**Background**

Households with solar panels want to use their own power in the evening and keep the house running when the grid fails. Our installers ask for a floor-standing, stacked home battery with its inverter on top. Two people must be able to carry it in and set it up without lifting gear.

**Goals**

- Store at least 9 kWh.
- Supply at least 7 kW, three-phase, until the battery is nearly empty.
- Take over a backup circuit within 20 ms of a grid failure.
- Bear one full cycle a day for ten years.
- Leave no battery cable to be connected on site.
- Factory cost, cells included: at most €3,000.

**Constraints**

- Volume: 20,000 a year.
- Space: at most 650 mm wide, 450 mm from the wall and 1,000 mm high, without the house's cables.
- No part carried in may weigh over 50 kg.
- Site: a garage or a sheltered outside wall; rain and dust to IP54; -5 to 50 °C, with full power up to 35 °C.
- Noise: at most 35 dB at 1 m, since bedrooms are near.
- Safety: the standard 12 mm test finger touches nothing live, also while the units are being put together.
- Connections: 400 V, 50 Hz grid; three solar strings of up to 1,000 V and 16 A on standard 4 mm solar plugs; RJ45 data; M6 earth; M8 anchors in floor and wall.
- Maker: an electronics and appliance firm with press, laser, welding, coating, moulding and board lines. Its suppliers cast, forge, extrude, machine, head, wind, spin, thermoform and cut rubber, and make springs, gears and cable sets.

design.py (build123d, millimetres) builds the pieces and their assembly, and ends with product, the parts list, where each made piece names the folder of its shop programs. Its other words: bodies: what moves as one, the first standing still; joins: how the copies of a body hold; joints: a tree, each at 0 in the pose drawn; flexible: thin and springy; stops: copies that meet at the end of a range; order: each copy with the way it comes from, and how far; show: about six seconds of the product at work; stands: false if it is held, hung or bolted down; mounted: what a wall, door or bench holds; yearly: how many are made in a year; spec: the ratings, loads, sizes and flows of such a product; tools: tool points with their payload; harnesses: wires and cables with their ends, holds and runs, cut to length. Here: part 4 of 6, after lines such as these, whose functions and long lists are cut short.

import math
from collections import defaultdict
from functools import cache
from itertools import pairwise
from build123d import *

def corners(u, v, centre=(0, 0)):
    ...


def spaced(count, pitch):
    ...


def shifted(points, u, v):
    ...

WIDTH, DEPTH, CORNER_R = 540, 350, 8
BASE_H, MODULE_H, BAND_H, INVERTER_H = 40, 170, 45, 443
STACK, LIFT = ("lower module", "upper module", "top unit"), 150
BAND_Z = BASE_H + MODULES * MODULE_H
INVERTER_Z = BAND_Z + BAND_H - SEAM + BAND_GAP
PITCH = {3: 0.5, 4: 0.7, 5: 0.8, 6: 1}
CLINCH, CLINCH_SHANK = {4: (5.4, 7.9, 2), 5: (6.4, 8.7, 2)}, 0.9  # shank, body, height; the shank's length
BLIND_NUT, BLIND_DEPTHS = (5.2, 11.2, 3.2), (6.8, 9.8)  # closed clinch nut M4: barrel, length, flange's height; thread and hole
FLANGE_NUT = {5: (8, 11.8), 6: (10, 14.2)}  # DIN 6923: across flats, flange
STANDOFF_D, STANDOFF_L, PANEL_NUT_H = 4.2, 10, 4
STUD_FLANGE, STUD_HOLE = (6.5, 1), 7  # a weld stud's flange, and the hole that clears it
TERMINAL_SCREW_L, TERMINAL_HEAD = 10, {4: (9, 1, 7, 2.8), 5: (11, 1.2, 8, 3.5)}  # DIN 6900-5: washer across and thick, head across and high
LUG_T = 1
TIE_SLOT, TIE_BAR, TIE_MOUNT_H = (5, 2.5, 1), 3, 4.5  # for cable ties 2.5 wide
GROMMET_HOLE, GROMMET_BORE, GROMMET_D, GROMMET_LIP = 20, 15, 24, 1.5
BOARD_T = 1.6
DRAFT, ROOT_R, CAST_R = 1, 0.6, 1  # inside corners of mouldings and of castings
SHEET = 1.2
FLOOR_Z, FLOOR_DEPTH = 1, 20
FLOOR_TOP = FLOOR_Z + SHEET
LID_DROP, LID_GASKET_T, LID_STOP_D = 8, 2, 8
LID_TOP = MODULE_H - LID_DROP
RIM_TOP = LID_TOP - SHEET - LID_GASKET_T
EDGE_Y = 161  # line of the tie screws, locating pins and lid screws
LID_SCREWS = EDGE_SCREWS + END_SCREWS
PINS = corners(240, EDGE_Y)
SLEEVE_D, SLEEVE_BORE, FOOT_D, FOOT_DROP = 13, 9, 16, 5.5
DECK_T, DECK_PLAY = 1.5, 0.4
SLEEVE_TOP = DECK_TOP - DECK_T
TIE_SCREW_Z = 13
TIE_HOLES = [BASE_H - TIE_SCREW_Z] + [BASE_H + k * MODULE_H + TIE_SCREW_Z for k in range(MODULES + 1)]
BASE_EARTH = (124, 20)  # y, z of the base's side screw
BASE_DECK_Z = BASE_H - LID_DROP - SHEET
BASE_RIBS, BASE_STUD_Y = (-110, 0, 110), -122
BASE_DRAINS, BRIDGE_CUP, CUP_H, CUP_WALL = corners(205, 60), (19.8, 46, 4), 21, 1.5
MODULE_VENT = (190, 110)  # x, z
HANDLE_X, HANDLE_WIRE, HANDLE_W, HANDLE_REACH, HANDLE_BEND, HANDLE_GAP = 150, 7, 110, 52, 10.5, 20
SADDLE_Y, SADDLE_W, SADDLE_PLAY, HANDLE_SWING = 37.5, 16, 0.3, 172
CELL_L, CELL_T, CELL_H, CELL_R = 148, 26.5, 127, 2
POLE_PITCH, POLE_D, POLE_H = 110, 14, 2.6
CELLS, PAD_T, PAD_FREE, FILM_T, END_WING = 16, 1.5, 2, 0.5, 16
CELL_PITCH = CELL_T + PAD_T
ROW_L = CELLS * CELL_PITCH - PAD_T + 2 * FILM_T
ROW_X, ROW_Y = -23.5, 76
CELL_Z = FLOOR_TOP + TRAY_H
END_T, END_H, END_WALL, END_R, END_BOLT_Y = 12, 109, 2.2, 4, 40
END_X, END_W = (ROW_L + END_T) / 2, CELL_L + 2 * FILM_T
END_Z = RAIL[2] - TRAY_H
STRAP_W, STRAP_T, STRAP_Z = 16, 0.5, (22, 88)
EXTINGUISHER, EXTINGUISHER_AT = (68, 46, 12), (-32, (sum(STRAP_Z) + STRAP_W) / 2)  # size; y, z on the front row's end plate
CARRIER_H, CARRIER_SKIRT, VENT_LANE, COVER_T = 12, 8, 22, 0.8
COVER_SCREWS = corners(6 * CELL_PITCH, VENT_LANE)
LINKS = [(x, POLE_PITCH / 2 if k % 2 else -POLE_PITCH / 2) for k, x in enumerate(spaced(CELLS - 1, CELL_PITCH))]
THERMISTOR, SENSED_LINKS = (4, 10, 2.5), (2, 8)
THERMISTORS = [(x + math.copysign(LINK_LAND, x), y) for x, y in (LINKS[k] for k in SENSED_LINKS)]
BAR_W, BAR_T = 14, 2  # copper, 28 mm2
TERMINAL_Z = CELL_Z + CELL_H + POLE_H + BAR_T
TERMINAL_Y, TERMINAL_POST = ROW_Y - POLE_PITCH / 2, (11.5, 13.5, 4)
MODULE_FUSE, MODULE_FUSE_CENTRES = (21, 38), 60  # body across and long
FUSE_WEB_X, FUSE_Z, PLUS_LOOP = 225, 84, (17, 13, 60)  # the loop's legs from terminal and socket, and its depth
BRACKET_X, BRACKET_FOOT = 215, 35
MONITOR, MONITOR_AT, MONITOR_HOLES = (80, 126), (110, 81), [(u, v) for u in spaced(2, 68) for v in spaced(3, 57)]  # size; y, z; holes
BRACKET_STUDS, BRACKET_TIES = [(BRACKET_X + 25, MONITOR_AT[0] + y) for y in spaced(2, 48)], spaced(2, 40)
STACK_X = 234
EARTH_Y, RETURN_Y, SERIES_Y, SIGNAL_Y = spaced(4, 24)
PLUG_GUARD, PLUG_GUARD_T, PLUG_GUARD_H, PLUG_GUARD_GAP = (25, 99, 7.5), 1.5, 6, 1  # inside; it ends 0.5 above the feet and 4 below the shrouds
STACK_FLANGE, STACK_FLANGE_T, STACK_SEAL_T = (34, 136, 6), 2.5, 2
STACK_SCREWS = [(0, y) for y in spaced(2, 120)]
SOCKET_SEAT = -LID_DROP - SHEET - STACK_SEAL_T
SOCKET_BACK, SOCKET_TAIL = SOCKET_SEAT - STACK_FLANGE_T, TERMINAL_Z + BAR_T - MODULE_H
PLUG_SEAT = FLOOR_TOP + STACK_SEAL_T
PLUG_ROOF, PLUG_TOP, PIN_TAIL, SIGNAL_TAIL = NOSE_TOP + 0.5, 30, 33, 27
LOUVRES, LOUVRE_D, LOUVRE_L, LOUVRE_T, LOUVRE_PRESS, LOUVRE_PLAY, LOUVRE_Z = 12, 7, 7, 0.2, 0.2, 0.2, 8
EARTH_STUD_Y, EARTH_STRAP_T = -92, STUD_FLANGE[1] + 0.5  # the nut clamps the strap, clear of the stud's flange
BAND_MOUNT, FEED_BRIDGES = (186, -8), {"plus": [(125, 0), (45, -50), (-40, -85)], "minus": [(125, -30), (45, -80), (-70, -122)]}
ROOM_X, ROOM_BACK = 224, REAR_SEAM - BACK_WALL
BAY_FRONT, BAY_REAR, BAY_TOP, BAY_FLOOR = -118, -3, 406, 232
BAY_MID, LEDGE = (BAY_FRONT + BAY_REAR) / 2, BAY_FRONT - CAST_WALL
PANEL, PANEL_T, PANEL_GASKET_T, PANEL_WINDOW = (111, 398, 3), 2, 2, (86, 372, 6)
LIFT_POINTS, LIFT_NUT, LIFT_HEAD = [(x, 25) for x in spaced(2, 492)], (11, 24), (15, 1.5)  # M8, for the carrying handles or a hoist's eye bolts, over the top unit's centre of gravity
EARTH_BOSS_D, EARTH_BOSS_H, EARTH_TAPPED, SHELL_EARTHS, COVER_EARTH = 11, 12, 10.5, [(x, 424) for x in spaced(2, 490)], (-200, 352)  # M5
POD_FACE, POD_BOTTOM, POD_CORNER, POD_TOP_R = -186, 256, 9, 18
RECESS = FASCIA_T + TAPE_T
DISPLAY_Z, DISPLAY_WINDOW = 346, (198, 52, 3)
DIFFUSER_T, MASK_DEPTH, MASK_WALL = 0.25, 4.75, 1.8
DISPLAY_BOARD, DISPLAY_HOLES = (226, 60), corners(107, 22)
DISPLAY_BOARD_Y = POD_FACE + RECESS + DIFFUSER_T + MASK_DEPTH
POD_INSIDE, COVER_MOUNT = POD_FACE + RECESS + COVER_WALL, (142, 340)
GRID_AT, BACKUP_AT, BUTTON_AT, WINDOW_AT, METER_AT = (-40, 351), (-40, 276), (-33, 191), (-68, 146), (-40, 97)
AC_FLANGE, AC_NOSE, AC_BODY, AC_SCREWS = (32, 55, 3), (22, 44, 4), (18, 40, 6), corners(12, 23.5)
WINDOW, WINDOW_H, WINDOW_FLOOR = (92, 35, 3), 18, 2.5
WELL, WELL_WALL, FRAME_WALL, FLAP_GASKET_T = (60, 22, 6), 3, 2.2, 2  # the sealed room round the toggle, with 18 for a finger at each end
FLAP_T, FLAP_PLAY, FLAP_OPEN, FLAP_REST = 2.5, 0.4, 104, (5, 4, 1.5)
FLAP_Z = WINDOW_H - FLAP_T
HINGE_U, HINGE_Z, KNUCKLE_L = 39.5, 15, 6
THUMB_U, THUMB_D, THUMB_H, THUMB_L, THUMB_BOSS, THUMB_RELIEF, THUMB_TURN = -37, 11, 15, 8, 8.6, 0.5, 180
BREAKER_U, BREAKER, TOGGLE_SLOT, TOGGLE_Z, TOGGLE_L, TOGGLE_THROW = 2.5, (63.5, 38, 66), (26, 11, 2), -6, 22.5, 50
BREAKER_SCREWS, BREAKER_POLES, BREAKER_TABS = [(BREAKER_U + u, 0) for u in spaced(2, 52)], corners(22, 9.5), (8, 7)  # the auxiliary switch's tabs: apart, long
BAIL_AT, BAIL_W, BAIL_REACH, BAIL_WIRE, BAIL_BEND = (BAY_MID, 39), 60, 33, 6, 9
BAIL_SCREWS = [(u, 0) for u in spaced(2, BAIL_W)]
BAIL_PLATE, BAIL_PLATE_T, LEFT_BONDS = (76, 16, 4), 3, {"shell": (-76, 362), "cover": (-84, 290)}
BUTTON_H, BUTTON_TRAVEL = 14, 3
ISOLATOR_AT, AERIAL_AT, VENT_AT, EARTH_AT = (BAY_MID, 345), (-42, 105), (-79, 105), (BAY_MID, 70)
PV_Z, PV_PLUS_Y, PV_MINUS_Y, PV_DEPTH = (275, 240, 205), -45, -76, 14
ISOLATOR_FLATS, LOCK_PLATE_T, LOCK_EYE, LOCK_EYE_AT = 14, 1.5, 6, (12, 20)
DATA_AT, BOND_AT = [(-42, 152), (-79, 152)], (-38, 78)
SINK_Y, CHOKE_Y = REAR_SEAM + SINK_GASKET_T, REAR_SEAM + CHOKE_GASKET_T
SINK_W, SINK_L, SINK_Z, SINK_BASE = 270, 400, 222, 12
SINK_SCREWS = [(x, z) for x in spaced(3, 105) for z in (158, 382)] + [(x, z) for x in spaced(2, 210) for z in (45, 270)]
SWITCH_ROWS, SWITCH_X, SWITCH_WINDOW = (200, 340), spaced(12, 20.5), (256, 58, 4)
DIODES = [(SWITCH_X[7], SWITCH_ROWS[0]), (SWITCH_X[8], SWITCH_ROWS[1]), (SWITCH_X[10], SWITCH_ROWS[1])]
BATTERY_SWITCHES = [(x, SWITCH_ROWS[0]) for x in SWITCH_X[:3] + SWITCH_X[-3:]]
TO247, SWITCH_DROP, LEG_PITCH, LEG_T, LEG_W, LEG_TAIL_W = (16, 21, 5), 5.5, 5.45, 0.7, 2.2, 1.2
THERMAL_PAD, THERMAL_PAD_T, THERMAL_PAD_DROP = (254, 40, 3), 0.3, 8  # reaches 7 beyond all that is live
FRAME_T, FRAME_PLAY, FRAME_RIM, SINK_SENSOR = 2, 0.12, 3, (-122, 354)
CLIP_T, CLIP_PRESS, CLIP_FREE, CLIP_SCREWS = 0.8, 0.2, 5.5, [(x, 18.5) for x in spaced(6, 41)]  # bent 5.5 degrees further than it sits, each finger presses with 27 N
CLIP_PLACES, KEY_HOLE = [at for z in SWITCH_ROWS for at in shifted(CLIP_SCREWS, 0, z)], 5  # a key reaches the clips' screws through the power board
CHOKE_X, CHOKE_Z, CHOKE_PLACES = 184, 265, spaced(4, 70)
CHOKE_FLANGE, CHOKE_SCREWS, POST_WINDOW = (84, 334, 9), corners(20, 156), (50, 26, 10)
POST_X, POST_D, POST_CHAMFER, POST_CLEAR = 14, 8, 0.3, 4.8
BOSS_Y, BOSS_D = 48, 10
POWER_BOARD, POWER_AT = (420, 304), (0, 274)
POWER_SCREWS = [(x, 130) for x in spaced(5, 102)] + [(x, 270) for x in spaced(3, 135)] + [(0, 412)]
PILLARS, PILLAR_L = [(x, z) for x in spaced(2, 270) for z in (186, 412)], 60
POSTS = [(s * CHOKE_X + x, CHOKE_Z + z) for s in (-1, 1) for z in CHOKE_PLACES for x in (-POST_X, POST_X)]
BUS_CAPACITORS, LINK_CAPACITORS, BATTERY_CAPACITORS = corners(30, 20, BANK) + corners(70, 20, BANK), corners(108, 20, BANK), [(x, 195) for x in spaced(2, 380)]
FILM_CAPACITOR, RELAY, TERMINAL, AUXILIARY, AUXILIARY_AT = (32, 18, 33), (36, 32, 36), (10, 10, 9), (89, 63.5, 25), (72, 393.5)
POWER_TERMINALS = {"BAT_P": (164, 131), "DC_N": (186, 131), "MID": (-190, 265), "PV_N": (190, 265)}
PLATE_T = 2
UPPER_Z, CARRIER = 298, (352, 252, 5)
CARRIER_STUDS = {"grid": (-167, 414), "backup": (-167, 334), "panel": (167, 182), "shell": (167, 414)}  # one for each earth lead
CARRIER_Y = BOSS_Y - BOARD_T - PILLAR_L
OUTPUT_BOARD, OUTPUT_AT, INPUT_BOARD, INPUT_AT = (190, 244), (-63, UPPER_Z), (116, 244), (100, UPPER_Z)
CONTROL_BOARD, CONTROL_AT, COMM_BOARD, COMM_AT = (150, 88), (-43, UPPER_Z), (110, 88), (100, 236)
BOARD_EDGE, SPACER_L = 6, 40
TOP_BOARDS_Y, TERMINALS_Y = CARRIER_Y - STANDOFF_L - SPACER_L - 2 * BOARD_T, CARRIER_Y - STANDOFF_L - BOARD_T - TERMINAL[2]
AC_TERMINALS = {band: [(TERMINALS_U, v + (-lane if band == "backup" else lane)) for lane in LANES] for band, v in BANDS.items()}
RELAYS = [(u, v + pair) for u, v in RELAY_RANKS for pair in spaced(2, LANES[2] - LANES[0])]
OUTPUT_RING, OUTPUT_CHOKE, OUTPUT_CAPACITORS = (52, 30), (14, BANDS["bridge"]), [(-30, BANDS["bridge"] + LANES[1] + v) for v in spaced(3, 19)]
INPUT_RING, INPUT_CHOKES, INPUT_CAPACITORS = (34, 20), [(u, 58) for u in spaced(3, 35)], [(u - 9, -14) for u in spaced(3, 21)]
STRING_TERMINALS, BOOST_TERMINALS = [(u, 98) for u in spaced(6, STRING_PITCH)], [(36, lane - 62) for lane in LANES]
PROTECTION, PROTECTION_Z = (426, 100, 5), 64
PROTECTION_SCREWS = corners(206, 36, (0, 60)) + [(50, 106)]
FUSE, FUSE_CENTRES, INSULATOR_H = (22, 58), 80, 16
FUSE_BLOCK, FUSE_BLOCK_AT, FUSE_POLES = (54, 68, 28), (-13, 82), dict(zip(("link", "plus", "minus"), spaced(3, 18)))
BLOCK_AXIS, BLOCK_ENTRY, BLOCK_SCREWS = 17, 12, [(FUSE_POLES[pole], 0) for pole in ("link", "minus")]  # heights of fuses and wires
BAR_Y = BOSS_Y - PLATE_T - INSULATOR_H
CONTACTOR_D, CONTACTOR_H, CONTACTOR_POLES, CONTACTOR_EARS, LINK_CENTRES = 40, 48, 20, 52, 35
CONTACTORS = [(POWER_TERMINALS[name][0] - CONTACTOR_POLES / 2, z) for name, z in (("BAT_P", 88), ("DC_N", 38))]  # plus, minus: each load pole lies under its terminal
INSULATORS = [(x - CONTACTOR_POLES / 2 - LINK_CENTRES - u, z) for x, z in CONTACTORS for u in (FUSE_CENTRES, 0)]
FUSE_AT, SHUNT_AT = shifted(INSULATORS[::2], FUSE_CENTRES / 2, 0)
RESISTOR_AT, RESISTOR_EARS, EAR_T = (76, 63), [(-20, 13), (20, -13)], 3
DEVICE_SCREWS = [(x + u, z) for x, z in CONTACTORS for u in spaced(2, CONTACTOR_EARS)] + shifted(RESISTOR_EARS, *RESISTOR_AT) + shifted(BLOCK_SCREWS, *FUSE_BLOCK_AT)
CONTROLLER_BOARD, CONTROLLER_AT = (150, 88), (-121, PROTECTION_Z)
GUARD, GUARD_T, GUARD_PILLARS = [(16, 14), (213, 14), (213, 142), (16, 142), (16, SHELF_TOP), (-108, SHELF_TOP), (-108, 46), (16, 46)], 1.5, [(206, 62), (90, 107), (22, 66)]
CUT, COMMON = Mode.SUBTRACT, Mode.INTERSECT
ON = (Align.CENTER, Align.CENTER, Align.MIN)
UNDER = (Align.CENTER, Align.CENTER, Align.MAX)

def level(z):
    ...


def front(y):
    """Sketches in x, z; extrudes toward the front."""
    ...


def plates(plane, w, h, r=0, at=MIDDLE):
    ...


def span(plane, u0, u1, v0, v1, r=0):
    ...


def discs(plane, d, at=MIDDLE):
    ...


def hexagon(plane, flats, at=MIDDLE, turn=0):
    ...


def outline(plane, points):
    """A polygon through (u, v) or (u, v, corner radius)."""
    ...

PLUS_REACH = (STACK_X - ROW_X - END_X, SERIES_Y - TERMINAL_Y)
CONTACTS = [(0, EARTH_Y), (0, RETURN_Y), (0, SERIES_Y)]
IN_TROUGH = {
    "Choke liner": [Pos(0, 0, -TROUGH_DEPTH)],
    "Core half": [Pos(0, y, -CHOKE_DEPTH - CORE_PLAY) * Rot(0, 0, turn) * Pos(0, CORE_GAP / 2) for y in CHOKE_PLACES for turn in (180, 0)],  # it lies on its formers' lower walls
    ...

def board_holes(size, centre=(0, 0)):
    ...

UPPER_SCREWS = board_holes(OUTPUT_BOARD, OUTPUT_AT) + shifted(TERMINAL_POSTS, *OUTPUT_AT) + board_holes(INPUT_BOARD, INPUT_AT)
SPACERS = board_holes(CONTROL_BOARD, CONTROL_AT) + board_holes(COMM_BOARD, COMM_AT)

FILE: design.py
def make_terminal_screw(d):
    washer, t, flats, high = TERMINAL_HEAD[d]
    with BuildPart() as screw:
        Cylinder(washer / 2, t, align=ON)
        extrude(hexagon(level(t), flats), high)
        Cylinder(d / 2, TERMINAL_SCREW_L - t, align=UNDER)
    return screw.part


def make_shoulder_screw():
    with BuildPart() as screw:
        Cylinder(5.5, 2.5, align=ON)
        Cylinder(2.5, SHEET + STACK_SEAL_T, align=UNDER)
        Cylinder(2, SHEET + STACK_SEAL_T + 6, align=UNDER)
        extrude(hexagon(level(2.5), 3), -2, mode=CUT)
    return screw.part


def make_clinch_nut(d):
    shank, across, high = CLINCH[d]
    with BuildPart() as nut:
        Cylinder(across / 2, high, align=ON)
        Cylinder(shank / 2, CLINCH_SHANK, align=UNDER)
        Hole(d / 2)
    return nut.part


def make_blind_nut():
    (shank, across, _), (barrel, length, high) = CLINCH[4], BLIND_NUT
    with BuildPart() as nut:
        Cylinder(barrel / 2, length - CLINCH_SHANK, align=ON)
        Cylinder(across / 2, high, align=ON)
        Cylinder(shank / 2, CLINCH_SHANK, align=UNDER)
        extrude(discs(level(-CLINCH_SHANK), 4), BLIND_DEPTHS[1], mode=CUT)
    return nut.part


def make_lifting_nut():
    with BuildPart() as nut:
        Cylinder(LIFT_HEAD[0] / 2, LIFT_HEAD[1], align=ON)
        Cylinder(LIFT_NUT[0] / 2, LIFT_NUT[1], align=UNDER)
        extrude(discs(level(LIFT_HEAD[1]), 8), -LIFT_NUT[1], mode=CUT)
    return nut.part


def make_blanking_plug():
    with BuildPart() as plug:
        Cylinder(LIFT_HEAD[0] / 2, 2, align=ON)
        fillet(plug.edges().sort_by(Axis.Z)[-1], 1)
        Cylinder(4, 10, align=UNDER)
        extrude(plates(level(2), 9, 1.5), -1.2, mode=CUT)
    return plug.part


def make_clinch_standoff():
    return make_insert(3, STANDOFF_L, STANDOFF_D, ON)


def make_insert(d, length, across=None, align=UNDER):
    with BuildPart() as insert:
        Cylinder((across or d + 1) / 2, length, align=align)
        Hole(d / 2)
    return insert.part


def make_earth_stud():
    with BuildPart() as stud:
        Cylinder(3, 16, align=ON)
        chamfer(stud.edges().sort_by(Axis.Z)[-1], 0.6)
    return stud.part


def make_weld_stud():
    with BuildPart() as stud:
        Cylinder(STUD_FLANGE[0] / 2, STUD_FLANGE[1], align=ON)
        Cylinder(2.5, 10, align=ON)
    return stud.part


def make_flange_nut(d):
    flats, across = FLANGE_NUT[d]
    with BuildPart() as nut:
        Cylinder(across / 2, 1, align=ON)
        extrude(hexagon(level(0), flats), d)
        Hole(d / 2)
    return nut.part


def make_panel_nut(d):
    with BuildPart() as nut:
        extrude(hexagon(level(0), d + 4), PANEL_NUT_H)
        Hole(d / 2)
    return nut.part


def make_tie_mount():
    """The cable lies along x."""
    with BuildPart() as mount:
        extrude(plates(level(0), 19, 19, 2), 1.5)
        extrude(plates(level(0), 9, 7, 1), TIE_MOUNT_H)
        extrude(span(front(0), -2, 2, 1.5, 3.3), 4, both=True, mode=CUT)
    return mount.part


def make_grommet():
    """Its lower lip is a cone, which leads it through the hole."""
    bore, neck, rim, under = GROMMET_BORE / 2, GROMMET_HOLE / 2, GROMMET_D / 2, -DECK_T - 2
    with BuildPart() as grommet:
        revolve(outline(Plane.XZ, [(bore, 2, 0.8), (rim, 2, 0.8), (rim, 0), (neck, 0), (neck, -DECK_T), (neck + GROMMET_LIP, -DECK_T), (neck, under), (bore, under, 0.8)]), Axis.Z)
    return grommet.part


def make_spacer(d, length):
    flats, undercut = 1.5 * d + 1, 1.5 * PITCH[d]
    with BuildPart() as spacer:
        Cylinder(0.59 * flats, length, align=ON)
        chamfer(spacer.edges().filter_by(GeomType.CIRCLE), 0.08 * flats)
        extrude(hexagon(level(0), flats, turn=30), length, mode=COMMON)
        extrude(discs(level(length), d), -2 * d, mode=CUT)
        Cylinder(d / 2 - 0.65 * PITCH[d], undercut, align=UNDER)
        extrude(discs(level(-undercut), d), undercut - 6)
        chamfer(spacer.edges().group_by(Axis.Z)[0], 0.6 * PITCH[d])
    return spacer.part


# ---------------------------------------------------------------- Where the copies stand, how they are joined, and in which order
PLACES, JOINS, BODIES, JOINTS, STOPS, HARNESSES = defaultdict(list), [], {"base": []}, [], [], []
ABOVE, BELOW, LEFT, RIGHT, FRONT, BEHIND = (0, 0, 1), (0, 0, -1), (-1, 0, 0), (1, 0, 0), (0, -1, 0), (0, 1, 0)
FLIP = Rot(180, 0, 0)
INVERTER = Pos(0, 0, INVERTER_Z)


def copies(piece, places):
    """Notes further copies of a piece, and gives their names."""
    first = len(PLACES[piece])
    PLACES[piece] += [places] if isinstance(places, Location) else places
    return [f"{piece}-{k + 1}" for k in range(first, len(PLACES[piece]))]


def join(names, others, how):
    JOINS.extend([a, b, how] for a in names for b in others)


class Unit:
    """A sub-assembly: its copies and the steps that put it together."""

    def __init__(self, name):
        self.name, self.steps, self.names = name, [], []

    def put(self, piece, places, way=None, travel=30, joined=None, **words):
        names = copies(piece, places)
        self.steps.append({"put": names, **({"from": way, "travel": travel} if way else {}), **words})
        self.names += names
        if joined:
            join(names, *joined)
        return names

    def take(self, unit, way=None, travel=30, **words):
        self.steps += [{"group": unit.name, "steps": unit.steps}, {"put": ["@" + unit.name], **({"from": way, "travel": travel} if way else {}), **words}]
        self.names += unit.names


def spots(frame, points, z=0, turn=Location()):
    return [frame * Pos(u, v, z) * turn for u, v in points]


def facing_front(y, at=(0, 0), frame=INVERTER):
    return frame * Pos(at[0], y, at[1]) * Rot(90, 0, 0)


def facing_side(s, x, at, frame=INVERTER):
    """z points out of the left (s = -1) or the right side, y points up."""
    return frame * Plane((s * x, *at), x_dir=(0, s, 0), z_dir=(s, 0, 0)).location


def point(place):
    return [round(v, 2) for v in place.position]


def moves(name, kind, on, names, place, axis, travel, **words):
    BODIES[name] = names
    JOINTS.append({"name": name, "type": kind, "on": on, "moves": name, "at": point(place), "axis": axis, "range": travel, **words})


def cell_row(name, frame, s):
    """Sixteen cells in series, plus at the row's own -x end; s = -1 for the row that is turned round."""
    row, along = Unit(name), (s, 0, 0)
    pole, cells = POLE_PITCH / 2, []
    plate = last = row.put("End plate", frame * Pos(-END_X, 0, END_Z) * Rot(0, 0, 180))
    last = row.put("End insulator", frame * Pos(-ROW_L / 2, 0) * Rot(0, 0, 180), along, joined=(last, "glue"))
    for k, x in enumerate(spaced(CELLS, CELL_PITCH)):
        if k:
            last = row.put("Cell pad", facing_side(1, x - (CELL_PITCH + PAD_FREE) / 2, (0, CELL_H / 2), frame), along, joined=(last, "glue"))
        last = row.put("Cell", frame * Pos(x, 0) * Rot(0, 0, 180 * k), along, joined=(last, "glue"))
        cells += last
    last = row.put("End insulator", frame * Pos(ROW_L / 2, 0), along, joined=(last, "glue"))
    plate = plate + row.put("End plate", frame * Pos(END_X, 0, END_Z), along, joined=(last, "glue"))
    # Each strap is one lap, tensioned round the pressed row and closed with a seal
    row.put("Row strap", [frame * Pos(0, 0, z) for z in STRAP_Z], joined=(plate, "tie"), in_place="wound")
    if s > 0:
        row.put("Extinguisher", facing_side(1, END_X + END_T / 2, EXTINGUISHER_AT, frame), along, joined=(plate[1:], "glue"))
    row.put("Cell tray", frame, BELOW, joined=(cells, "glue"))
    carrier = row.put("Busbar carrier", frame * Pos(0, 0, CELL_H), ABOVE, joined=(cells, "glue"))
    poles = frame * Pos(0, 0, CELL_H + POLE_H)
    row.put("Flange nut M5", spots(poles, [(-END_X, pole), (END_X, pole)], 0, FLIP * Rot(0, 0, 30)), ABOVE, joined=(carrier, "press"))  # the terminal bars shut them in
    links = row.put("Cell link", spots(poles, LINKS), ABOVE)
    ends = row.put("Terminal bar", [poles * Pos(-END_X, pole) * Rot(0, 0, 180), poles * Pos(END_X, pole)], ABOVE)
    row.carrier, row.bars = carrier[0], [ends[0], *links, ends[1]]
    for k, bar in enumerate(row.bars):
        join([bar], cells[max(k - 1, 0):k + 1], "weld")  # laser
    row.thermistors = row.put("Thermistor", spots(poles, THERMISTORS, BAR_T), ABOVE)
    for thermistor, k in zip(row.thermistors, SENSED_LINKS):
        join([thermistor], [links[k]], "glue")  # heat-conducting adhesive
    return row

def stack_socket(name, plane):
    socket, nose = Unit(name), Unit(name + " nose")
    shell = socket.put("Socket backshell", plane)
    socket.put("Insert M4", spots(plane, STACK_SCREWS, SOCKET_SEAT), ABOVE, 40, (shell, "press"))
    contacts = socket.put("Socket contact", spots(plane, CONTACTS), ABOVE, 30, (shell, "press"))
    for band, contact in zip(socket.put("Louvre band", spots(plane, CONTACTS, LOUVRE_Z), ABOVE, 12), contacts):
        join([band], [contact], "snap")
    housing = nose.put("Socket housing", plane, joined=(contacts, "press"))
    join(housing, shell, "glue")  # sealant
    socket.shell = shell
    nose.put("Signal socket", plane * Pos(0, SIGNAL_Y), BELOW, 50, (housing, "press"))
    socket.take(nose, ABOVE, 40)
    socket.put("Connector seal", plane * Pos(0, 0, SOCKET_SEAT), ABOVE, 40)
    return socket


def stack_plug(name, plane):
    plug = Unit(name)
    housing = plug.put("Plug housing", plane)
    plug.put("Insert M4", spots(plane, STACK_SCREWS, PLUG_SEAT, FLIP), BELOW, joined=(housing, "press"))
    plug.put("Earth pin", spots(plane, CONTACTS[:1]), BELOW, 40, (housing, "press"))
    for place in spots(plane, CONTACTS[1:]):
        pin = plug.put("Power pin", place, BELOW, 40, (housing, "press"))
        plug.put("Pin cap", place, BELOW, joined=(pin, "press"))
    plug.put("Signal plug", plane * Pos(0, SIGNAL_Y), BELOW, 40, (housing, "snap"))
    plug.put("Connector seal", plane * Pos(0, 0, FLOOR_TOP), BELOW)
    plug.put("Earth strap", plane * Pos(0, EARTH_Y, PIN_TAIL - EARTH_STRAP_T) * Rot(0, 0, -90), ABOVE, 40)
    return plug


def floor_and_wall(unit, kind, height, frame):
    """What module and band have alike: floor pan, sleeves, earth stud, wall and back; the seams are laser welded, tight all round."""
    pan = unit.put("Floor pan", frame * Pos(0, 0, FLOOR_Z))
    unit.sleeves = unit.put("Locating sleeve", spots(frame, PINS, -FOOT_DROP), BELOW, 60, (pan, "weld"))
    unit.put("Plug guard", frame * Pos(STACK_X, 0, FLOOR_Z - PLUG_GUARD_H), BELOW, joined=(pan, "weld"))
    unit.put("Weld stud", frame * Pos(STACK_X, EARTH_STUD_Y, FLOOR_TOP), ABOVE, 60, (pan, "weld"))
    if kind == "Module":
        for s in (-1, 1):
            unit.put("Blind nut", facing_side(s, WIDTH / 2 - 2 * SHEET, (EDGE_Y, TIE_SCREW_Z), frame) * FLIP, (-s, 0, 0), 8, (pan, "press"))
        unit.posts = [unit.put("Module post", frame * Pos(*at, SLEEVE_TOP), ABOVE, joined=([sleeve], "weld"))[0] for at, sleeve in zip(PINS, unit.sleeves)]
        unit.put("Weld stud", spots(frame, BRACKET_STUDS, FLOOR_TOP), ABOVE, 60, (pan, "weld"))
        unit.put("Pack rail", spots(frame, corners(END_X, ROW_Y, (ROW_X, 0)), FLOOR_TOP), ABOVE, 60, (pan, "weld"))
    return pan, wall_and_back(unit, kind, height, frame, pan)


def wall_and_back(unit, kind, height, frame, pan):
    wall = unit.put(kind + " wall", frame, ABOVE, 60, (pan, "weld"))
    return wall + unit.put(kind + " back", facing_front(DEPTH / 2, (0, height / 2), frame), BEHIND, joined=(pan + wall, "weld"))


def fix_plug(unit, frame, travel, lug=0):
    unit.put("Shoulder screw", spots(frame * Pos(STACK_X, 0), STACK_SCREWS, FLOOR_Z, FLIP), BELOW)
    unit.put("Flange nut M5", frame * Pos(STACK_X, EARTH_STUD_Y, FLOOR_TOP + EARTH_STRAP_T + lug), ABOVE, travel)


def close_top(unit, plane, lid):
    """Float screws, locating pins and gasket, on the base's deck or a module's lid."""
    unit.put("Shoulder screw", spots(plane * Pos(STACK_X, 0), STACK_SCREWS, -LID_DROP), ABOVE, 40)
    unit.pins = unit.put("Locating pin", spots(plane, PINS, -LID_DROP), ABOVE, 45)
    unit.put("Stack gasket", plane * Pos(STACK_X, 0, -LID_DROP), ABOVE, 40, (lid, "glue"))


def base():
    unit, frame, top = Unit("base"), Location(), Pos(0, 0, BASE_H)
    pan = unit.put("Base pan", frame)
    unit.put("Base post", spots(frame, PINS, SHEET), ABOVE, joined=(pan, "weld"))
    unit.put("Weld stud", Pos(STACK_X, BASE_STUD_Y, SHEET), ABOVE, 40, (pan, "weld"))
    walls = wall_and_back(unit, "Base", BASE_H, frame, pan)
    screws = [(s, at) for s in (-1, 1) for at in (BASE_EARTH, (EDGE_Y, TIE_HOLES[0]))]
    for s, at in screws:
        unit.put("Clinch nut M4", facing_side(s, WIDTH / 2 - SHEET, at, frame) * FLIP, (-s, 0, 0), 8, (walls[:1], "press"))
        if at == BASE_EARTH:
            unit.put("Screw M4x8", facing_side(s, WIDTH / 2, at, frame), (s, 0, 0))
    unit.put("Flange nut M5", Pos(STACK_X, BASE_STUD_Y, SHEET + STUD_FLANGE[1] + LUG_T), ABOVE, 50)
    plane = top * Pos(STACK_X, 0)
    deck = stack_socket("base deck", plane)
    deck.put("Bridge bar", plane * Pos(0, (SERIES_Y + RETURN_Y) / 2, SOCKET_TAIL - BAR_T) * Rot(0, 0, 90), BELOW)
    deck.put("Terminal screw", spots(plane, CONTACTS[1:], SOCKET_TAIL - BAR_T, FLIP) + spots(plane, CONTACTS[:1], SOCKET_TAIL - LUG_T, FLIP), BELOW)
    deck.put("Bridge cup", plane * Pos(0, 0, SOCKET_BACK - STACK_FLANGE_T - CUP_H), BELOW, joined=(deck.shell, "glue"))  # sealant
    lid = deck.put("Base deck", Pos(0, 0, BASE_DECK_Z), ABOVE, 40)
    unit.take(deck, ABOVE, 50)
    close_top(unit, top, lid)
    return unit


def battery_module(name, z):
    unit, frame, top = Unit(name), Pos(0, 0, z), Pos(0, 0, z + MODULE_H)
    pan, walls = floor_and_wall(unit, "Module", MODULE_H, frame)
    group = Unit(name + " rim")
    rim = group.put("Rim frame", frame * Pos(0, 0, RIM_TOP) * FLIP, joined=(walls + unit.posts, "weld"))  # its flange hangs down: the seam lies below the drains
    group.put("Blind nut", spots(frame, LID_SCREWS, RIM_TOP - SHEET, FLIP), BELOW, 10, (rim, "press"))
    unit.take(group, ABOVE)
    vent = facing_front(DEPTH / 2, MODULE_VENT, frame) * FLIP
    unit.put("Relief valve", vent, BEHIND)
    unit.put("Panel nut M40", vent * Pos(0, 0, -SHEET - PANEL_NUT_H), path=[(0, -40, 0), (0, 0, 100)])

    cells, rows = {}, {s: frame * Pos(ROW_X, -s * ROW_Y, CELL_Z) * Rot(0, 0, 90 - 90 * s) for s in (1, -1)}
    for (s, row), which in zip(rows.items(), ("front", "rear")):
        cells[s] = cell_row(f"{name} {which} row", row, s)
        unit.take(cells[s], path=[(0, 0, 14), (12, 0, 0), (0, 0, 170)])  # its left end is tucked under the rim
        unit.put("Pack bolt", spots(row, corners(END_X, END_BOLT_Y), END_Z + END_H), ABOVE, 180)

    monitor = Unit(name + " monitor")
    face = facing_side(1, BRACKET_X, MONITOR_AT, frame)
    bracket = monitor.put("Board bracket", frame * Pos(BRACKET_X, MONITOR_AT[0], FLOOR_TOP))
    monitor.put("Clinch standoff", spots(face, MONITOR_HOLES), LEFT, 15, (bracket, "press"))
    monitor.put("Monitoring board", face * Pos(0, 0, STANDOFF_L), RIGHT, 40)
    monitor.put("Screw M3x6", spots(face, MONITOR_HOLES, STANDOFF_L + BOARD_T), RIGHT, 40)
    unit.take(monitor, ABOVE, 180)
    unit.put("Flange nut M5", spots(frame, BRACKET_STUDS, FLOOR_TOP + SHEET), ABOVE, 180)

    low, high = frame * Pos(STACK_X, 0), top * Pos(STACK_X, 0)
    column = stack_plug(name + " connector column", low)
    column.put("Through bar", spots(low, CONTACTS[:2], PIN_TAIL), ABOVE)
    column.put("Terminal screw", spots(low, CONTACTS[:2], PIN_TAIL + BAR_T), ABOVE, 20)
    column.put("Minus lead", spots(low, CONTACTS[2:], PIN_TAIL), ABOVE)
    column.put("Terminal screw", spots(low, CONTACTS[2:], PIN_TAIL + BAR_T), ABOVE, 20)
    column.take(stack_socket(name + " socket", high), ABOVE)
    column.put("Plus lead", frame * Pos(ROW_X + END_X, TERMINAL_Y, TERMINAL_Z) * Rot(0, 0, math.degrees(math.atan2(*PLUS_REACH[::-1]))), BEHIND, 90)
    column.put("Terminal screw", spots(low, CONTACTS, TERMINAL_Z, FLIP), BELOW, 20)
    tags, holes = facing_side(1, FUSE_WEB_X + BAR_T / 2, (-TERMINAL_Y, FUSE_Z), frame) * Rot(0, 0, 90), [(u, 0) for u in spaced(2, MODULE_FUSE_CENTRES)]
    column.put("Module fuse", tags, FRONT, 60)
    column.put("Fuse lead", frame * Pos(ROW_X + END_X, -TERMINAL_Y, TERMINAL_Z), LEFT)
    column.put("Terminal screw", spots(tags, holes, -BAR_T, FLIP), LEFT)
    column.put("Flange nut M5", spots(tags, holes, BAR_T), path=[(8, 0, 0), (0, -60, 0)])
    unit.take(column, ABOVE, 180)
    fix_plug(unit, frame, 200)
    unit.put("Row link", frame * Pos(ROW_X - END_X, 0, TERMINAL_Z) * Rot(0, 0, 90), path=[(0, 0, 3), (10, 0, 0), (0, 0, 60)])
    unit.put("Terminal screw", spots(frame, corners(END_X, TERMINAL_Y, (ROW_X, 0)), TERMINAL_Z + BAR_T), ABOVE, 60)
    module_wiring(name, frame, cells)
    for row in rows.values():
        unit.put("Busbar cover", row * Pos(0, 0, CELL_H + CARRIER_H), ABOVE, 60)
        unit.put("Cover screw", spots(row, COVER_SCREWS, CELL_H + CARRIER_H + COVER_T), ABOVE, 60)

    unit.put("Lid gasket", frame * Pos(0, 0, RIM_TOP), ABOVE, 40)
    unit.put("Lid stop", spots(frame, LID_SCREWS, RIM_TOP), ABOVE, 40)
    cover = Unit(name + " lid")
    lid = cover.put("Module lid", frame * Pos(0, 0, LID_TOP - SHEET))
    cover.put("Lid stiffener", spots(frame, [(x, 0) for x in spaced(2, 2 * HANDLE_X)], LID_TOP - SHEET, FLIP), BELOW, joined=(lid, "weld"))  # spot welds
    for s, which in ((-1, "left"), (1, "right")):
        pivot = frame * Pos(s * HANDLE_X, 0, LID_TOP + HANDLE_WIRE / 2) * Rot(0, 0, 90 + 90 * s)
        bail = Unit(f"{name} {which} bail")
        handle = bail.put("Carry handle", pivot)
        bail.put("Handle grip", pivot * Pos(HANDLE_REACH, 0) * Rot(90, 0, 0), ABOVE, joined=(handle, "snap"))
        cover.take(bail, ABOVE)
        cover.put("Handle saddle", spots(frame, [(s * HANDLE_X, -SADDLE_Y), (s * HANDLE_X, SADDLE_Y)], LID_TOP), ABOVE, joined=(lid, "weld"))  # spot welds
        joint = f"{name} {which} handle"
        moves(joint, "hinge", name, bail.names, pivot, (0, s, 0), [0, HANDLE_SWING], after=lifted(STACK[STACK.index(name) + 1]), holds_by="hand")
        STOPS.append({"joint": joint, "at": 0, "between": handle + lid})
    unit.take(cover, ABOVE, 40)
    unit.put("Screw M4x8", spots(frame, LID_SCREWS, LID_TOP), ABOVE, 40)
    close_top(unit, top, lid)
    return unit


def band():
    unit, frame = Unit("band"), Pos(0, 0, BAND_Z)
    pan, _ = floor_and_wall(unit, "Band", BAND_H, frame)
    unit.put("Lead bridge", spots(frame, sum(FEED_BRIDGES.values(), []), FLOOR_TOP), ABOVE, 60, (pan, "weld"))  # a spot in each foot
    unit.put("Tie mount", spots(frame, [BAND_MOUNT], FLOOR_TOP, Rot(0, 0, 90)), ABOVE, 60, (pan, "glue"))
    plane = frame * Pos(STACK_X, 0)
    plug = stack_plug("band plug", plane)
    plug.put("Terminal screw", spots(plane, CONTACTS[:1], PIN_TAIL) + spots(plane, CONTACTS[1:], PIN_TAIL + LUG_T), ABOVE)
    unit.take(plug, ABOVE, 60)
    fix_plug(unit, frame, 150, LUG_T)
    return unit


def choke_unit(name, s):
    unit, frame = Unit(name), facing_front(CHOKE_Y, (s * CHOKE_X, CHOKE_Z))
    inside = {piece: [frame * place for place in places] for piece, places in IN_TROUGH.items()}
    housing = unit.put("Choke housing", frame)
    liner = unit.put("Choke liner", inside["Choke liner"], FRONT, 70, (housing, "glue"))
    potted = []
    for k in range(len(CHOKE_PLACES)):
        choke, winding = Unit(f"{name} choke {k + 1}"), Unit(f"{name} winding {k + 1}")
        pair = {piece: places[2 * k:2 * k + 2] for piece, places in inside.items()}
        formers = winding.put("Coil former", pair["Coil former"])  # on a jig with two mandrels at the legs' pitch
        coils = [winding.put("Choke coil", at, joined=([former], "glue"), in_place="wound")[0] for former, at in zip(formers, pair["Choke coil"])]
        winding.put("Coil link", inside["Coil link"][k], ABOVE, joined=(coils, "solder"))
        for coil, tab_at, post_at in zip(coils, pair["Coil tab"], pair["Choke post"]):
            tab = winding.put("Coil tab", tab_at, FRONT, joined=([coil], "solder"))
            potted += winding.put("Choke post", post_at, FRONT, joined=(tab, "solder"))
        core = choke.put("Core half", pair["Core half"][0], joined=(formers, "glue"))
        spacers = choke.put("Gap spacer", pair["Gap spacer"], ABOVE, joined=(core, "glue"))
        choke.take(winding, ABOVE, 45)
        potted += coils + core + choke.put("Core half", pair["Core half"][1], ABOVE, joined=(spacers, "glue"))
        unit.take(choke, FRONT, 80)
    # While the potting cures, the posts are screwed to a jig on the housing's four tapped holes, which sets their places and height; the soft liner gives
    unit.put("Choke potting", frame, joined=(housing + liner + potted, "glue"), in_place="poured")  # it bonds as it cures
    unit.put("Choke gasket", frame, FRONT, joined=(housing, "glue"))
    return unit


def lead_posts(s):
    """The outer posts of a side's three upper chokes: the phases leave on the left, the strings come in on the right."""
    return [(s * (CHOKE_X + POST_X), CHOKE_Z + z) for z in CHOKE_PLACES[1:]]


def power_stage(unit):
    sink = Unit("heat sink")
    block = sink.put("Heat sink", INVERTER * Pos(0, SINK_Y, SINK_Z))
    face, seats = facing_front(SINK_Y), [(x, z) for z in SWITCH_ROWS for x in SWITCH_X]
    sink.put("Sink gasket", face * Pos(0, SINK_Z), FRONT, joined=(block, "glue"))
    unit.take(sink, BEHIND)
    unit.put("Screw M5x12", spots(facing_front(ROOM_BACK), SINK_SCREWS), FRONT, 230)
    for z in SWITCH_ROWS:
        unit.put("Thermal pad", face * Pos(0, z - THERMAL_PAD_DROP), FRONT, 230, (block, "glue"))
        unit.put("Transistor frame", face * Pos(0, z, THERMAL_PAD_T), FRONT, 230, (block, "glue"))
    kinds = {"Transistor": [at for at in seats if at not in DIODES + BATTERY_SWITCHES], "Battery transistor": BATTERY_SWITCHES, "Boost diode": DIODES}
    switches = [copy for piece, places in kinds.items() for copy in unit.put(piece, spots(face, shifted(places, 0, -SWITCH_DROP), THERMAL_PAD_T), FRONT, 230)]
    unit.put("Transistor clip", spots(face, [(0, z) for z in SWITCH_ROWS]), FRONT, 230)
    unit.put("Clip screw", spots(face, CLIP_PLACES, CLIP_T), FRONT, 230)
    unit.put("Thermistor", spots(face, [SINK_SENSOR]), FRONT, 230, (block, "glue"))  # heat-conducting adhesive
    for s, name in ((-1, "left chokes"), (1, "right chokes")):
        unit.take(choke_unit(name, s), BEHIND, 120)
        unit.put("Screw M5x16", spots(facing_front(ROOM_BACK, (s * CHOKE_X, CHOKE_Z)), CHOKE_SCREWS), FRONT, 230)
    stage, top = Unit("power board"), facing_front(BOSS_Y - BOARD_T)
    board = stage.put("Power board", facing_front(BOSS_Y, POWER_AT))
    stage.put("Bus capacitor", spots(top, BUS_CAPACITORS), FRONT, joined=(board, "solder"))
    stage.put("Film capacitor", spots(top, LINK_CAPACITORS + BATTERY_CAPACITORS), FRONT, 60, (board, "solder"))
    stage.put("Auxiliary supply", spots(top, [AUXILIARY_AT]), FRONT, 60, (board, "solder"))
    stage.put("Board terminal", spots(top, POWER_TERMINALS.values()), FRONT, 60, (board, "solder"))
    unit.take(stage, FRONT, 230)
    join(switches, board, "solder")
    wired = lead_posts(-1) + lead_posts(1)
    unit.put("Screw M4x8", spots(top, POWER_SCREWS), FRONT, 230)
    unit.put("Post screw", spots(top, [at for at in POSTS if at not in wired]) + spots(top, wired, LUG_T), FRONT, 230)
    unit.put("Terminal screw", spots(top, [POWER_TERMINALS[name] for name in ("MID", "PV_N")], TERMINAL[2] + LUG_T), FRONT, 230)
    unit.put("Pillar", spots(top, PILLARS), FRONT, 230)


def battery_protection(unit):
    group, back, face = Unit("battery protection"), facing_front(BOSS_Y), facing_front(BOSS_Y - PLATE_T)
    plate = group.put("Protection plate", back * Pos(0, PROTECTION_Z))
    holes = board_holes(CONTROLLER_BOARD, CONTROLLER_AT)
    group.put("Clinch nut M4", spots(back, DEVICE_SCREWS + GUARD_PILLARS, 0, FLIP), BEHIND, joined=(plate, "press"))
    group.put("Clinch nut M5", spots(back, INSULATORS, 0, FLIP), BEHIND, joined=(plate, "press"))
    group.put("Clinch standoff", spots(back, holes), BEHIND, joined=(plate, "press"))
    group.put("Insulator", spots(face, INSULATORS), FRONT)
    group.put("Contactor", spots(face, CONTACTORS), FRONT)
    group.put("Precharge resistor", spots(face, [RESISTOR_AT]), FRONT, 70)
    block = group.put("Fuse block", spots(face, [FUSE_BLOCK_AT]), FRONT, 70)
    group.put("Screw M4x8", spots(face, DEVICE_SCREWS, EAR_T), FRONT, 70)
    for x in FUSE_POLES.values():
        group.put("Sense fuse", face * Pos(*FUSE_BLOCK_AT) * Pos(x, 0, BLOCK_AXIS), FRONT, joined=(block, "snap"))
    group.put("Battery controller board", spots(back, [CONTROLLER_AT], STANDOFF_L), FRONT, 70)
    group.put("Screw M3x6", spots(back, holes, STANDOFF_L + BOARD_T), FRONT, 70)
    group.put("Pillar", spots(face, GUARD_PILLARS), FRONT, 70)
    unit.take(group, FRONT, 230)
    unit.put("Screw M4x8", spots(face, PROTECTION_SCREWS), FRONT, 230)


def battery_feed(unit):
    """Behind the breaker. Plus: fuse, link, contactor, feed. Minus: shunt, link, contactor, feed. All their screws face the front."""
    face, half = facing_front(BAR_Y), CONTACTOR_POLES / 2
    unit.put("Fuse", spots(face, [FUSE_AT]), FRONT, 200)
    unit.put("Shunt", spots(face, [SHUNT_AT]), FRONT, 200)
    unit.put("Contactor link", spots(face, INSULATORS[1::2], BAR_T), FRONT, 200)
    screws = spots(face, INSULATORS[1::2], 2 * BAR_T) + [face * Pos(*at, BAR_T + lugs * LUG_T) for at, lugs in zip(INSULATORS[::2], (1, 2))]
    for piece, name, (x, z), lug in (("Plus feed", "BAT_P", CONTACTORS[0], LUG_T), ("Minus feed", "DC_N", CONTACTORS[1], 0)):
        terminal, top = facing_front(BOSS_Y - BOARD_T - TERMINAL[2], POWER_TERMINALS[name]), CONTACTOR_H - INSULATOR_H + BAR_T
        unit.put(piece, terminal * Rot(0, 0, -90), FRONT, 200)
        screws += [face * Pos(x - half, z, top + lug), face * Pos(x + half, z, top), terminal * Pos(0, 0, BAR_T + lug)]
    unit.put("Terminal screw", screws, FRONT, 200)


def terminal_screws(unit, on_output, on_input):
    unit.put("Terminal screw", spots(facing_front(TERMINALS_Y - LUG_T), shifted(on_output, *OUTPUT_AT) + shifted(on_input, *INPUT_AT)), FRONT, 150)


def upper_boards(unit):
    group, back = Unit("board carrier"), facing_front(CARRIER_Y)
    carrier = group.put("Board carrier", back * Pos(0, UPPER_Z))
    group.put("Clinch standoff", spots(back, UPPER_SCREWS + SPACERS), BEHIND, joined=(carrier, "press"))
    group.put("Earth stud", spots(back, CARRIER_STUDS.values()), BEHIND, joined=(carrier, "press"))
    unit.take(group, FRONT, 150)
    unit.put("Screw M4x8", spots(back, PILLARS, PLATE_T), FRONT, 150)
    top = back * Pos(0, 0, STANDOFF_L + BOARD_T)
    loaded = {"Output board": (OUTPUT_AT, 0, {"Relay": RELAYS, "Output ring choke": [OUTPUT_CHOKE], "Film capacitor": OUTPUT_CAPACITORS, "Board terminal": sum(AC_TERMINALS.values(), [])}),
              "Input board": (INPUT_AT, 90, {"Input ring choke": INPUT_CHOKES, "Film capacitor": INPUT_CAPACITORS, "Board terminal": STRING_TERMINALS + BOOST_TERMINALS})}
    for name, (at, turn, parts) in loaded.items():
        group = Unit(name.lower())
        board = group.put(name, spots(back, [at], STANDOFF_L))
        for piece, places in parts.items():
            group.put(piece, spots(top, shifted(places, *at), 0, Rot(0, 0, turn)), FRONT, 45, (board, "solder"))
        unit.take(group, FRONT, 150)
    terminal_screws(unit, AC_TERMINALS["bridge"], BOOST_TERMINALS)
    unit.put("Screw M3x6", spots(top, UPPER_SCREWS), FRONT, 150)
    unit.put("Spacer", spots(top, SPACERS), FRONT, 150)
    unit.put("Control board", spots(top, [CONTROL_AT], SPACER_L), FRONT, 100)
    unit.put("Communication board", spots(top, [COMM_AT], SPACER_L), FRONT, 100)
    unit.put("Screw M3x6", spots(top, SPACERS, SPACER_L + BOARD_T), FRONT, 100)


def port_panel(name, s):
    """The panel of a bay, with its gasket, bail and bail plate."""
    panel, back = Unit(name.lower()), facing_side(s, BAY_FLOOR - PANEL_T, (BAY_MID, BAY_TOP / 2))
    panel.plate = panel.put(name, back)
    panel.put("Panel gasket", back * Pos(0, 0, -PANEL_GASKET_T), (-s, 0, 0), joined=(panel.plate, "glue"))
    bail = facing_side(s, BAY_FLOOR, BAIL_AT)
    panel.put("Bail plate", bail * Pos(0, 0, -PANEL_T - BAIL_PLATE_T), (-s, 0, 0), joined=(panel.plate, "glue"))  # sealant
    panel.put("Cable bail", bail, (s, 0, 0))
    panel.put("Sealing screw M3x10", spots(bail, BAIL_SCREWS, -PANEL_T - BAIL_PLATE_T, FLIP), (-s, 0, 0))
    return panel


def nutted(panel, s, piece, thread, places):
    seats = [facing_side(s, BAY_FLOOR, at) for at in places]
    panel.put(piece, seats, (s, 0, 0), 70)
    panel.put(f"Panel nut M{thread}", [seat * Pos(0, 0, -PANEL_T - PANEL_NUT_H) for seat in seats], (-s, 0, 0), 70)


def left_panel():
    panel = port_panel("Left panel", -1)
    panel.put("Earth stud", [facing_side(-1, BAY_FLOOR, at) * FLIP for at in LEFT_BONDS.values()], LEFT, joined=(panel.plate, "press"))
    for piece, at in (("Grid socket", GRID_AT), ("Backup socket", BACKUP_AT)):
        seat = facing_side(-1, BAY_FLOOR, at)
        panel.put(piece, seat, LEFT, 70)
        panel.put("Screw M3x8", spots(seat, AC_SCREWS, -PANEL_T, FLIP), RIGHT, 40)
    nutted(panel, -1, "Data port", 20, [METER_AT])

    button, seat = Unit("start button"), facing_side(-1, BAY_FLOOR, BUTTON_AT)
    body, cap = button.put("Start button body", seat), button.put("Start button cap", seat, LEFT)
    panel.take(button, LEFT, 70)
    panel.put("Panel nut M22", seat * Pos(0, 0, -PANEL_T - PANEL_NUT_H), RIGHT, 40)
    moves("start button", "slide", "top unit", cap, seat * Pos(0, 0, BUTTON_H), RIGHT, [0, BUTTON_TRAVEL])  # its own spring returns it
    STOPS.append({"joint": "start button", "at": BUTTON_TRAVEL, "between": cap + body})

    window, seat = Unit("breaker window"), facing_side(-1, BAY_FLOOR, WINDOW_AT)
    hinge, thumb = seat * Pos(HINGE_U, 0, HINGE_Z), seat * Pos(THUMB_U, 0, FLAP_Z + FLAP_T)
    frame = window.put("Breaker frame", seat)
    window.put("Insert M4", thumb * Pos(0, 0, -THUMB_RELIEF), LEFT, joined=(frame, "press"))  # set on a mandrel that clocks its thread
    window.put("Flap gasket", seat * Pos(BREAKER_U, 0, FLAP_Z - FLAP_GASKET_T), LEFT, joined=(frame, "glue"))
    panel.take(window, LEFT, 50)
    join(frame, panel.plate, "glue")  # sealant
    pivot = seat * Pos(BREAKER_U, 0, TOGGLE_Z - PANEL_T)
    case = copies("Breaker case", seat * Pos(BREAKER_U, 0, -PANEL_T))
    toggle = copies("Breaker toggle", pivot * Rot(0, TOGGLE_THROW / 2, 0))
    panel.steps.append({"put": case + toggle, "from": RIGHT, "travel": 50})
    panel.names += case + toggle
    panel.put("Sealing screw M3x10", spots(seat, BREAKER_SCREWS, WINDOW_FLOOR), LEFT, 50)
    flap = panel.put("Breaker flap", seat, LEFT, 40)
    panel.put("Hinge pin", hinge * Pos(0, WINDOW[1] / 2 - HINGE_Z * math.tan(math.radians(DRAFT))) * Rot(-90, 0, 0), ABOVE, 36, (frame, "press"))
    screw = panel.put("Thumb screw", thumb, LEFT, 40)
    moves("breaker flap", "hinge", "top unit", flap, hinge, ABOVE, [0, FLAP_OPEN], after={"thumb screw": THUMB_TURN}, holds_by="hand")
    moves("thumb screw", "screw", "top unit", screw, thumb, LEFT, [0, 10 * 360], pitch=PITCH[4], comes_out=True)
    moves("breaker toggle", "hinge", "top unit", toggle, pivot, BELOW, [0, TOGGLE_THROW], holds_by=case + toggle)
    STOPS.extend({"joint": "breaker flap", "at": at, "between": flap + frame} for at in (0, FLAP_OPEN))
    STOPS.extend({"joint": "breaker toggle", "at": at, "between": toggle + case} for at in (0, TOGGLE_THROW))
    return panel


def right_panel():
    panel = port_panel("Right panel", 1)
    panel.put("Earth stud", facing_side(1, BAY_FLOOR - PANEL_T, EARTH_AT), LEFT, joined=(panel.plate, "press"))
    panel.put("Earth nut", facing_side(1, BAY_FLOOR, EARTH_AT), RIGHT, 50)
    panel.put("Earth stud", facing_side(1, BAY_FLOOR, BOND_AT) * FLIP, RIGHT, joined=(panel.plate, "press"))
    nutted(panel, 1, "Solar socket plus", 12, [(PV_PLUS_Y, z) for z in PV_Z])
    nutted(panel, 1, "Solar socket minus", 12, [(PV_MINUS_Y, z) for z in PV_Z])
    nutted(panel, 1, "Data port", 20, DATA_AT)
    nutted(panel, 1, "Membrane vent", 12, [VENT_AT])
    nutted(panel, 1, "Aerial", 12, [AERIAL_AT])
    seat = facing_side(1, BAY_FLOOR, ISOLATOR_AT)
    body = panel.put("Isolator body", seat, LEFT, 40)
    panel.put("Isolator plate", seat, RIGHT, 50)
    panel.put("Panel nut M16", seat * Pos(0, 0, LOCK_PLATE_T), RIGHT, 50)
    knob = panel.put("Isolator knob", seat, RIGHT, 60)
    moves("solar isolator", "hinge", "top unit", knob, seat, RIGHT, [0, 90], holds_by=body + knob)  # stops and detent are inside the switch
    return panel


def front_cover():
    unit, display = Unit("front cover"), facing_front(DISPLAY_BOARD_Y, (0, DISPLAY_Z))
    cover = unit.put("Front cover", INVERTER)
    tape = unit.put("Fascia tape", facing_front(POD_FACE + RECESS, (0, DISPLAY_Z)), FRONT, joined=(cover, "glue"))
    unit.put("Fascia", INVERTER, FRONT, joined=(tape, "glue"))
    film = unit.put("Diffuser", display * Pos(0, 0, MASK_DEPTH), BEHIND, 50, (tape, "glue"))
    unit.put("Light mask", display * Pos(0, 0, MASK_DEPTH), BEHIND, 50, (film, "glue"))
    unit.put("Tie mount", facing_front(POD_INSIDE, COVER_MOUNT) * FLIP, BEHIND, 50, (cover, "glue"))
    unit.put("Display board", display * Pos(0, 0, -BOARD_T), BEHIND, 50)
    unit.put("Screw M3x6", spots(display, DISPLAY_HOLES, -BOARD_T, FLIP), BEHIND, 50)
    unit.put("Terminal screw", facing_front(POD_INSIDE + EARTH_BOSS_H + LUG_T, COVER_EARTH) * FLIP, BEHIND, 50)
    return unit
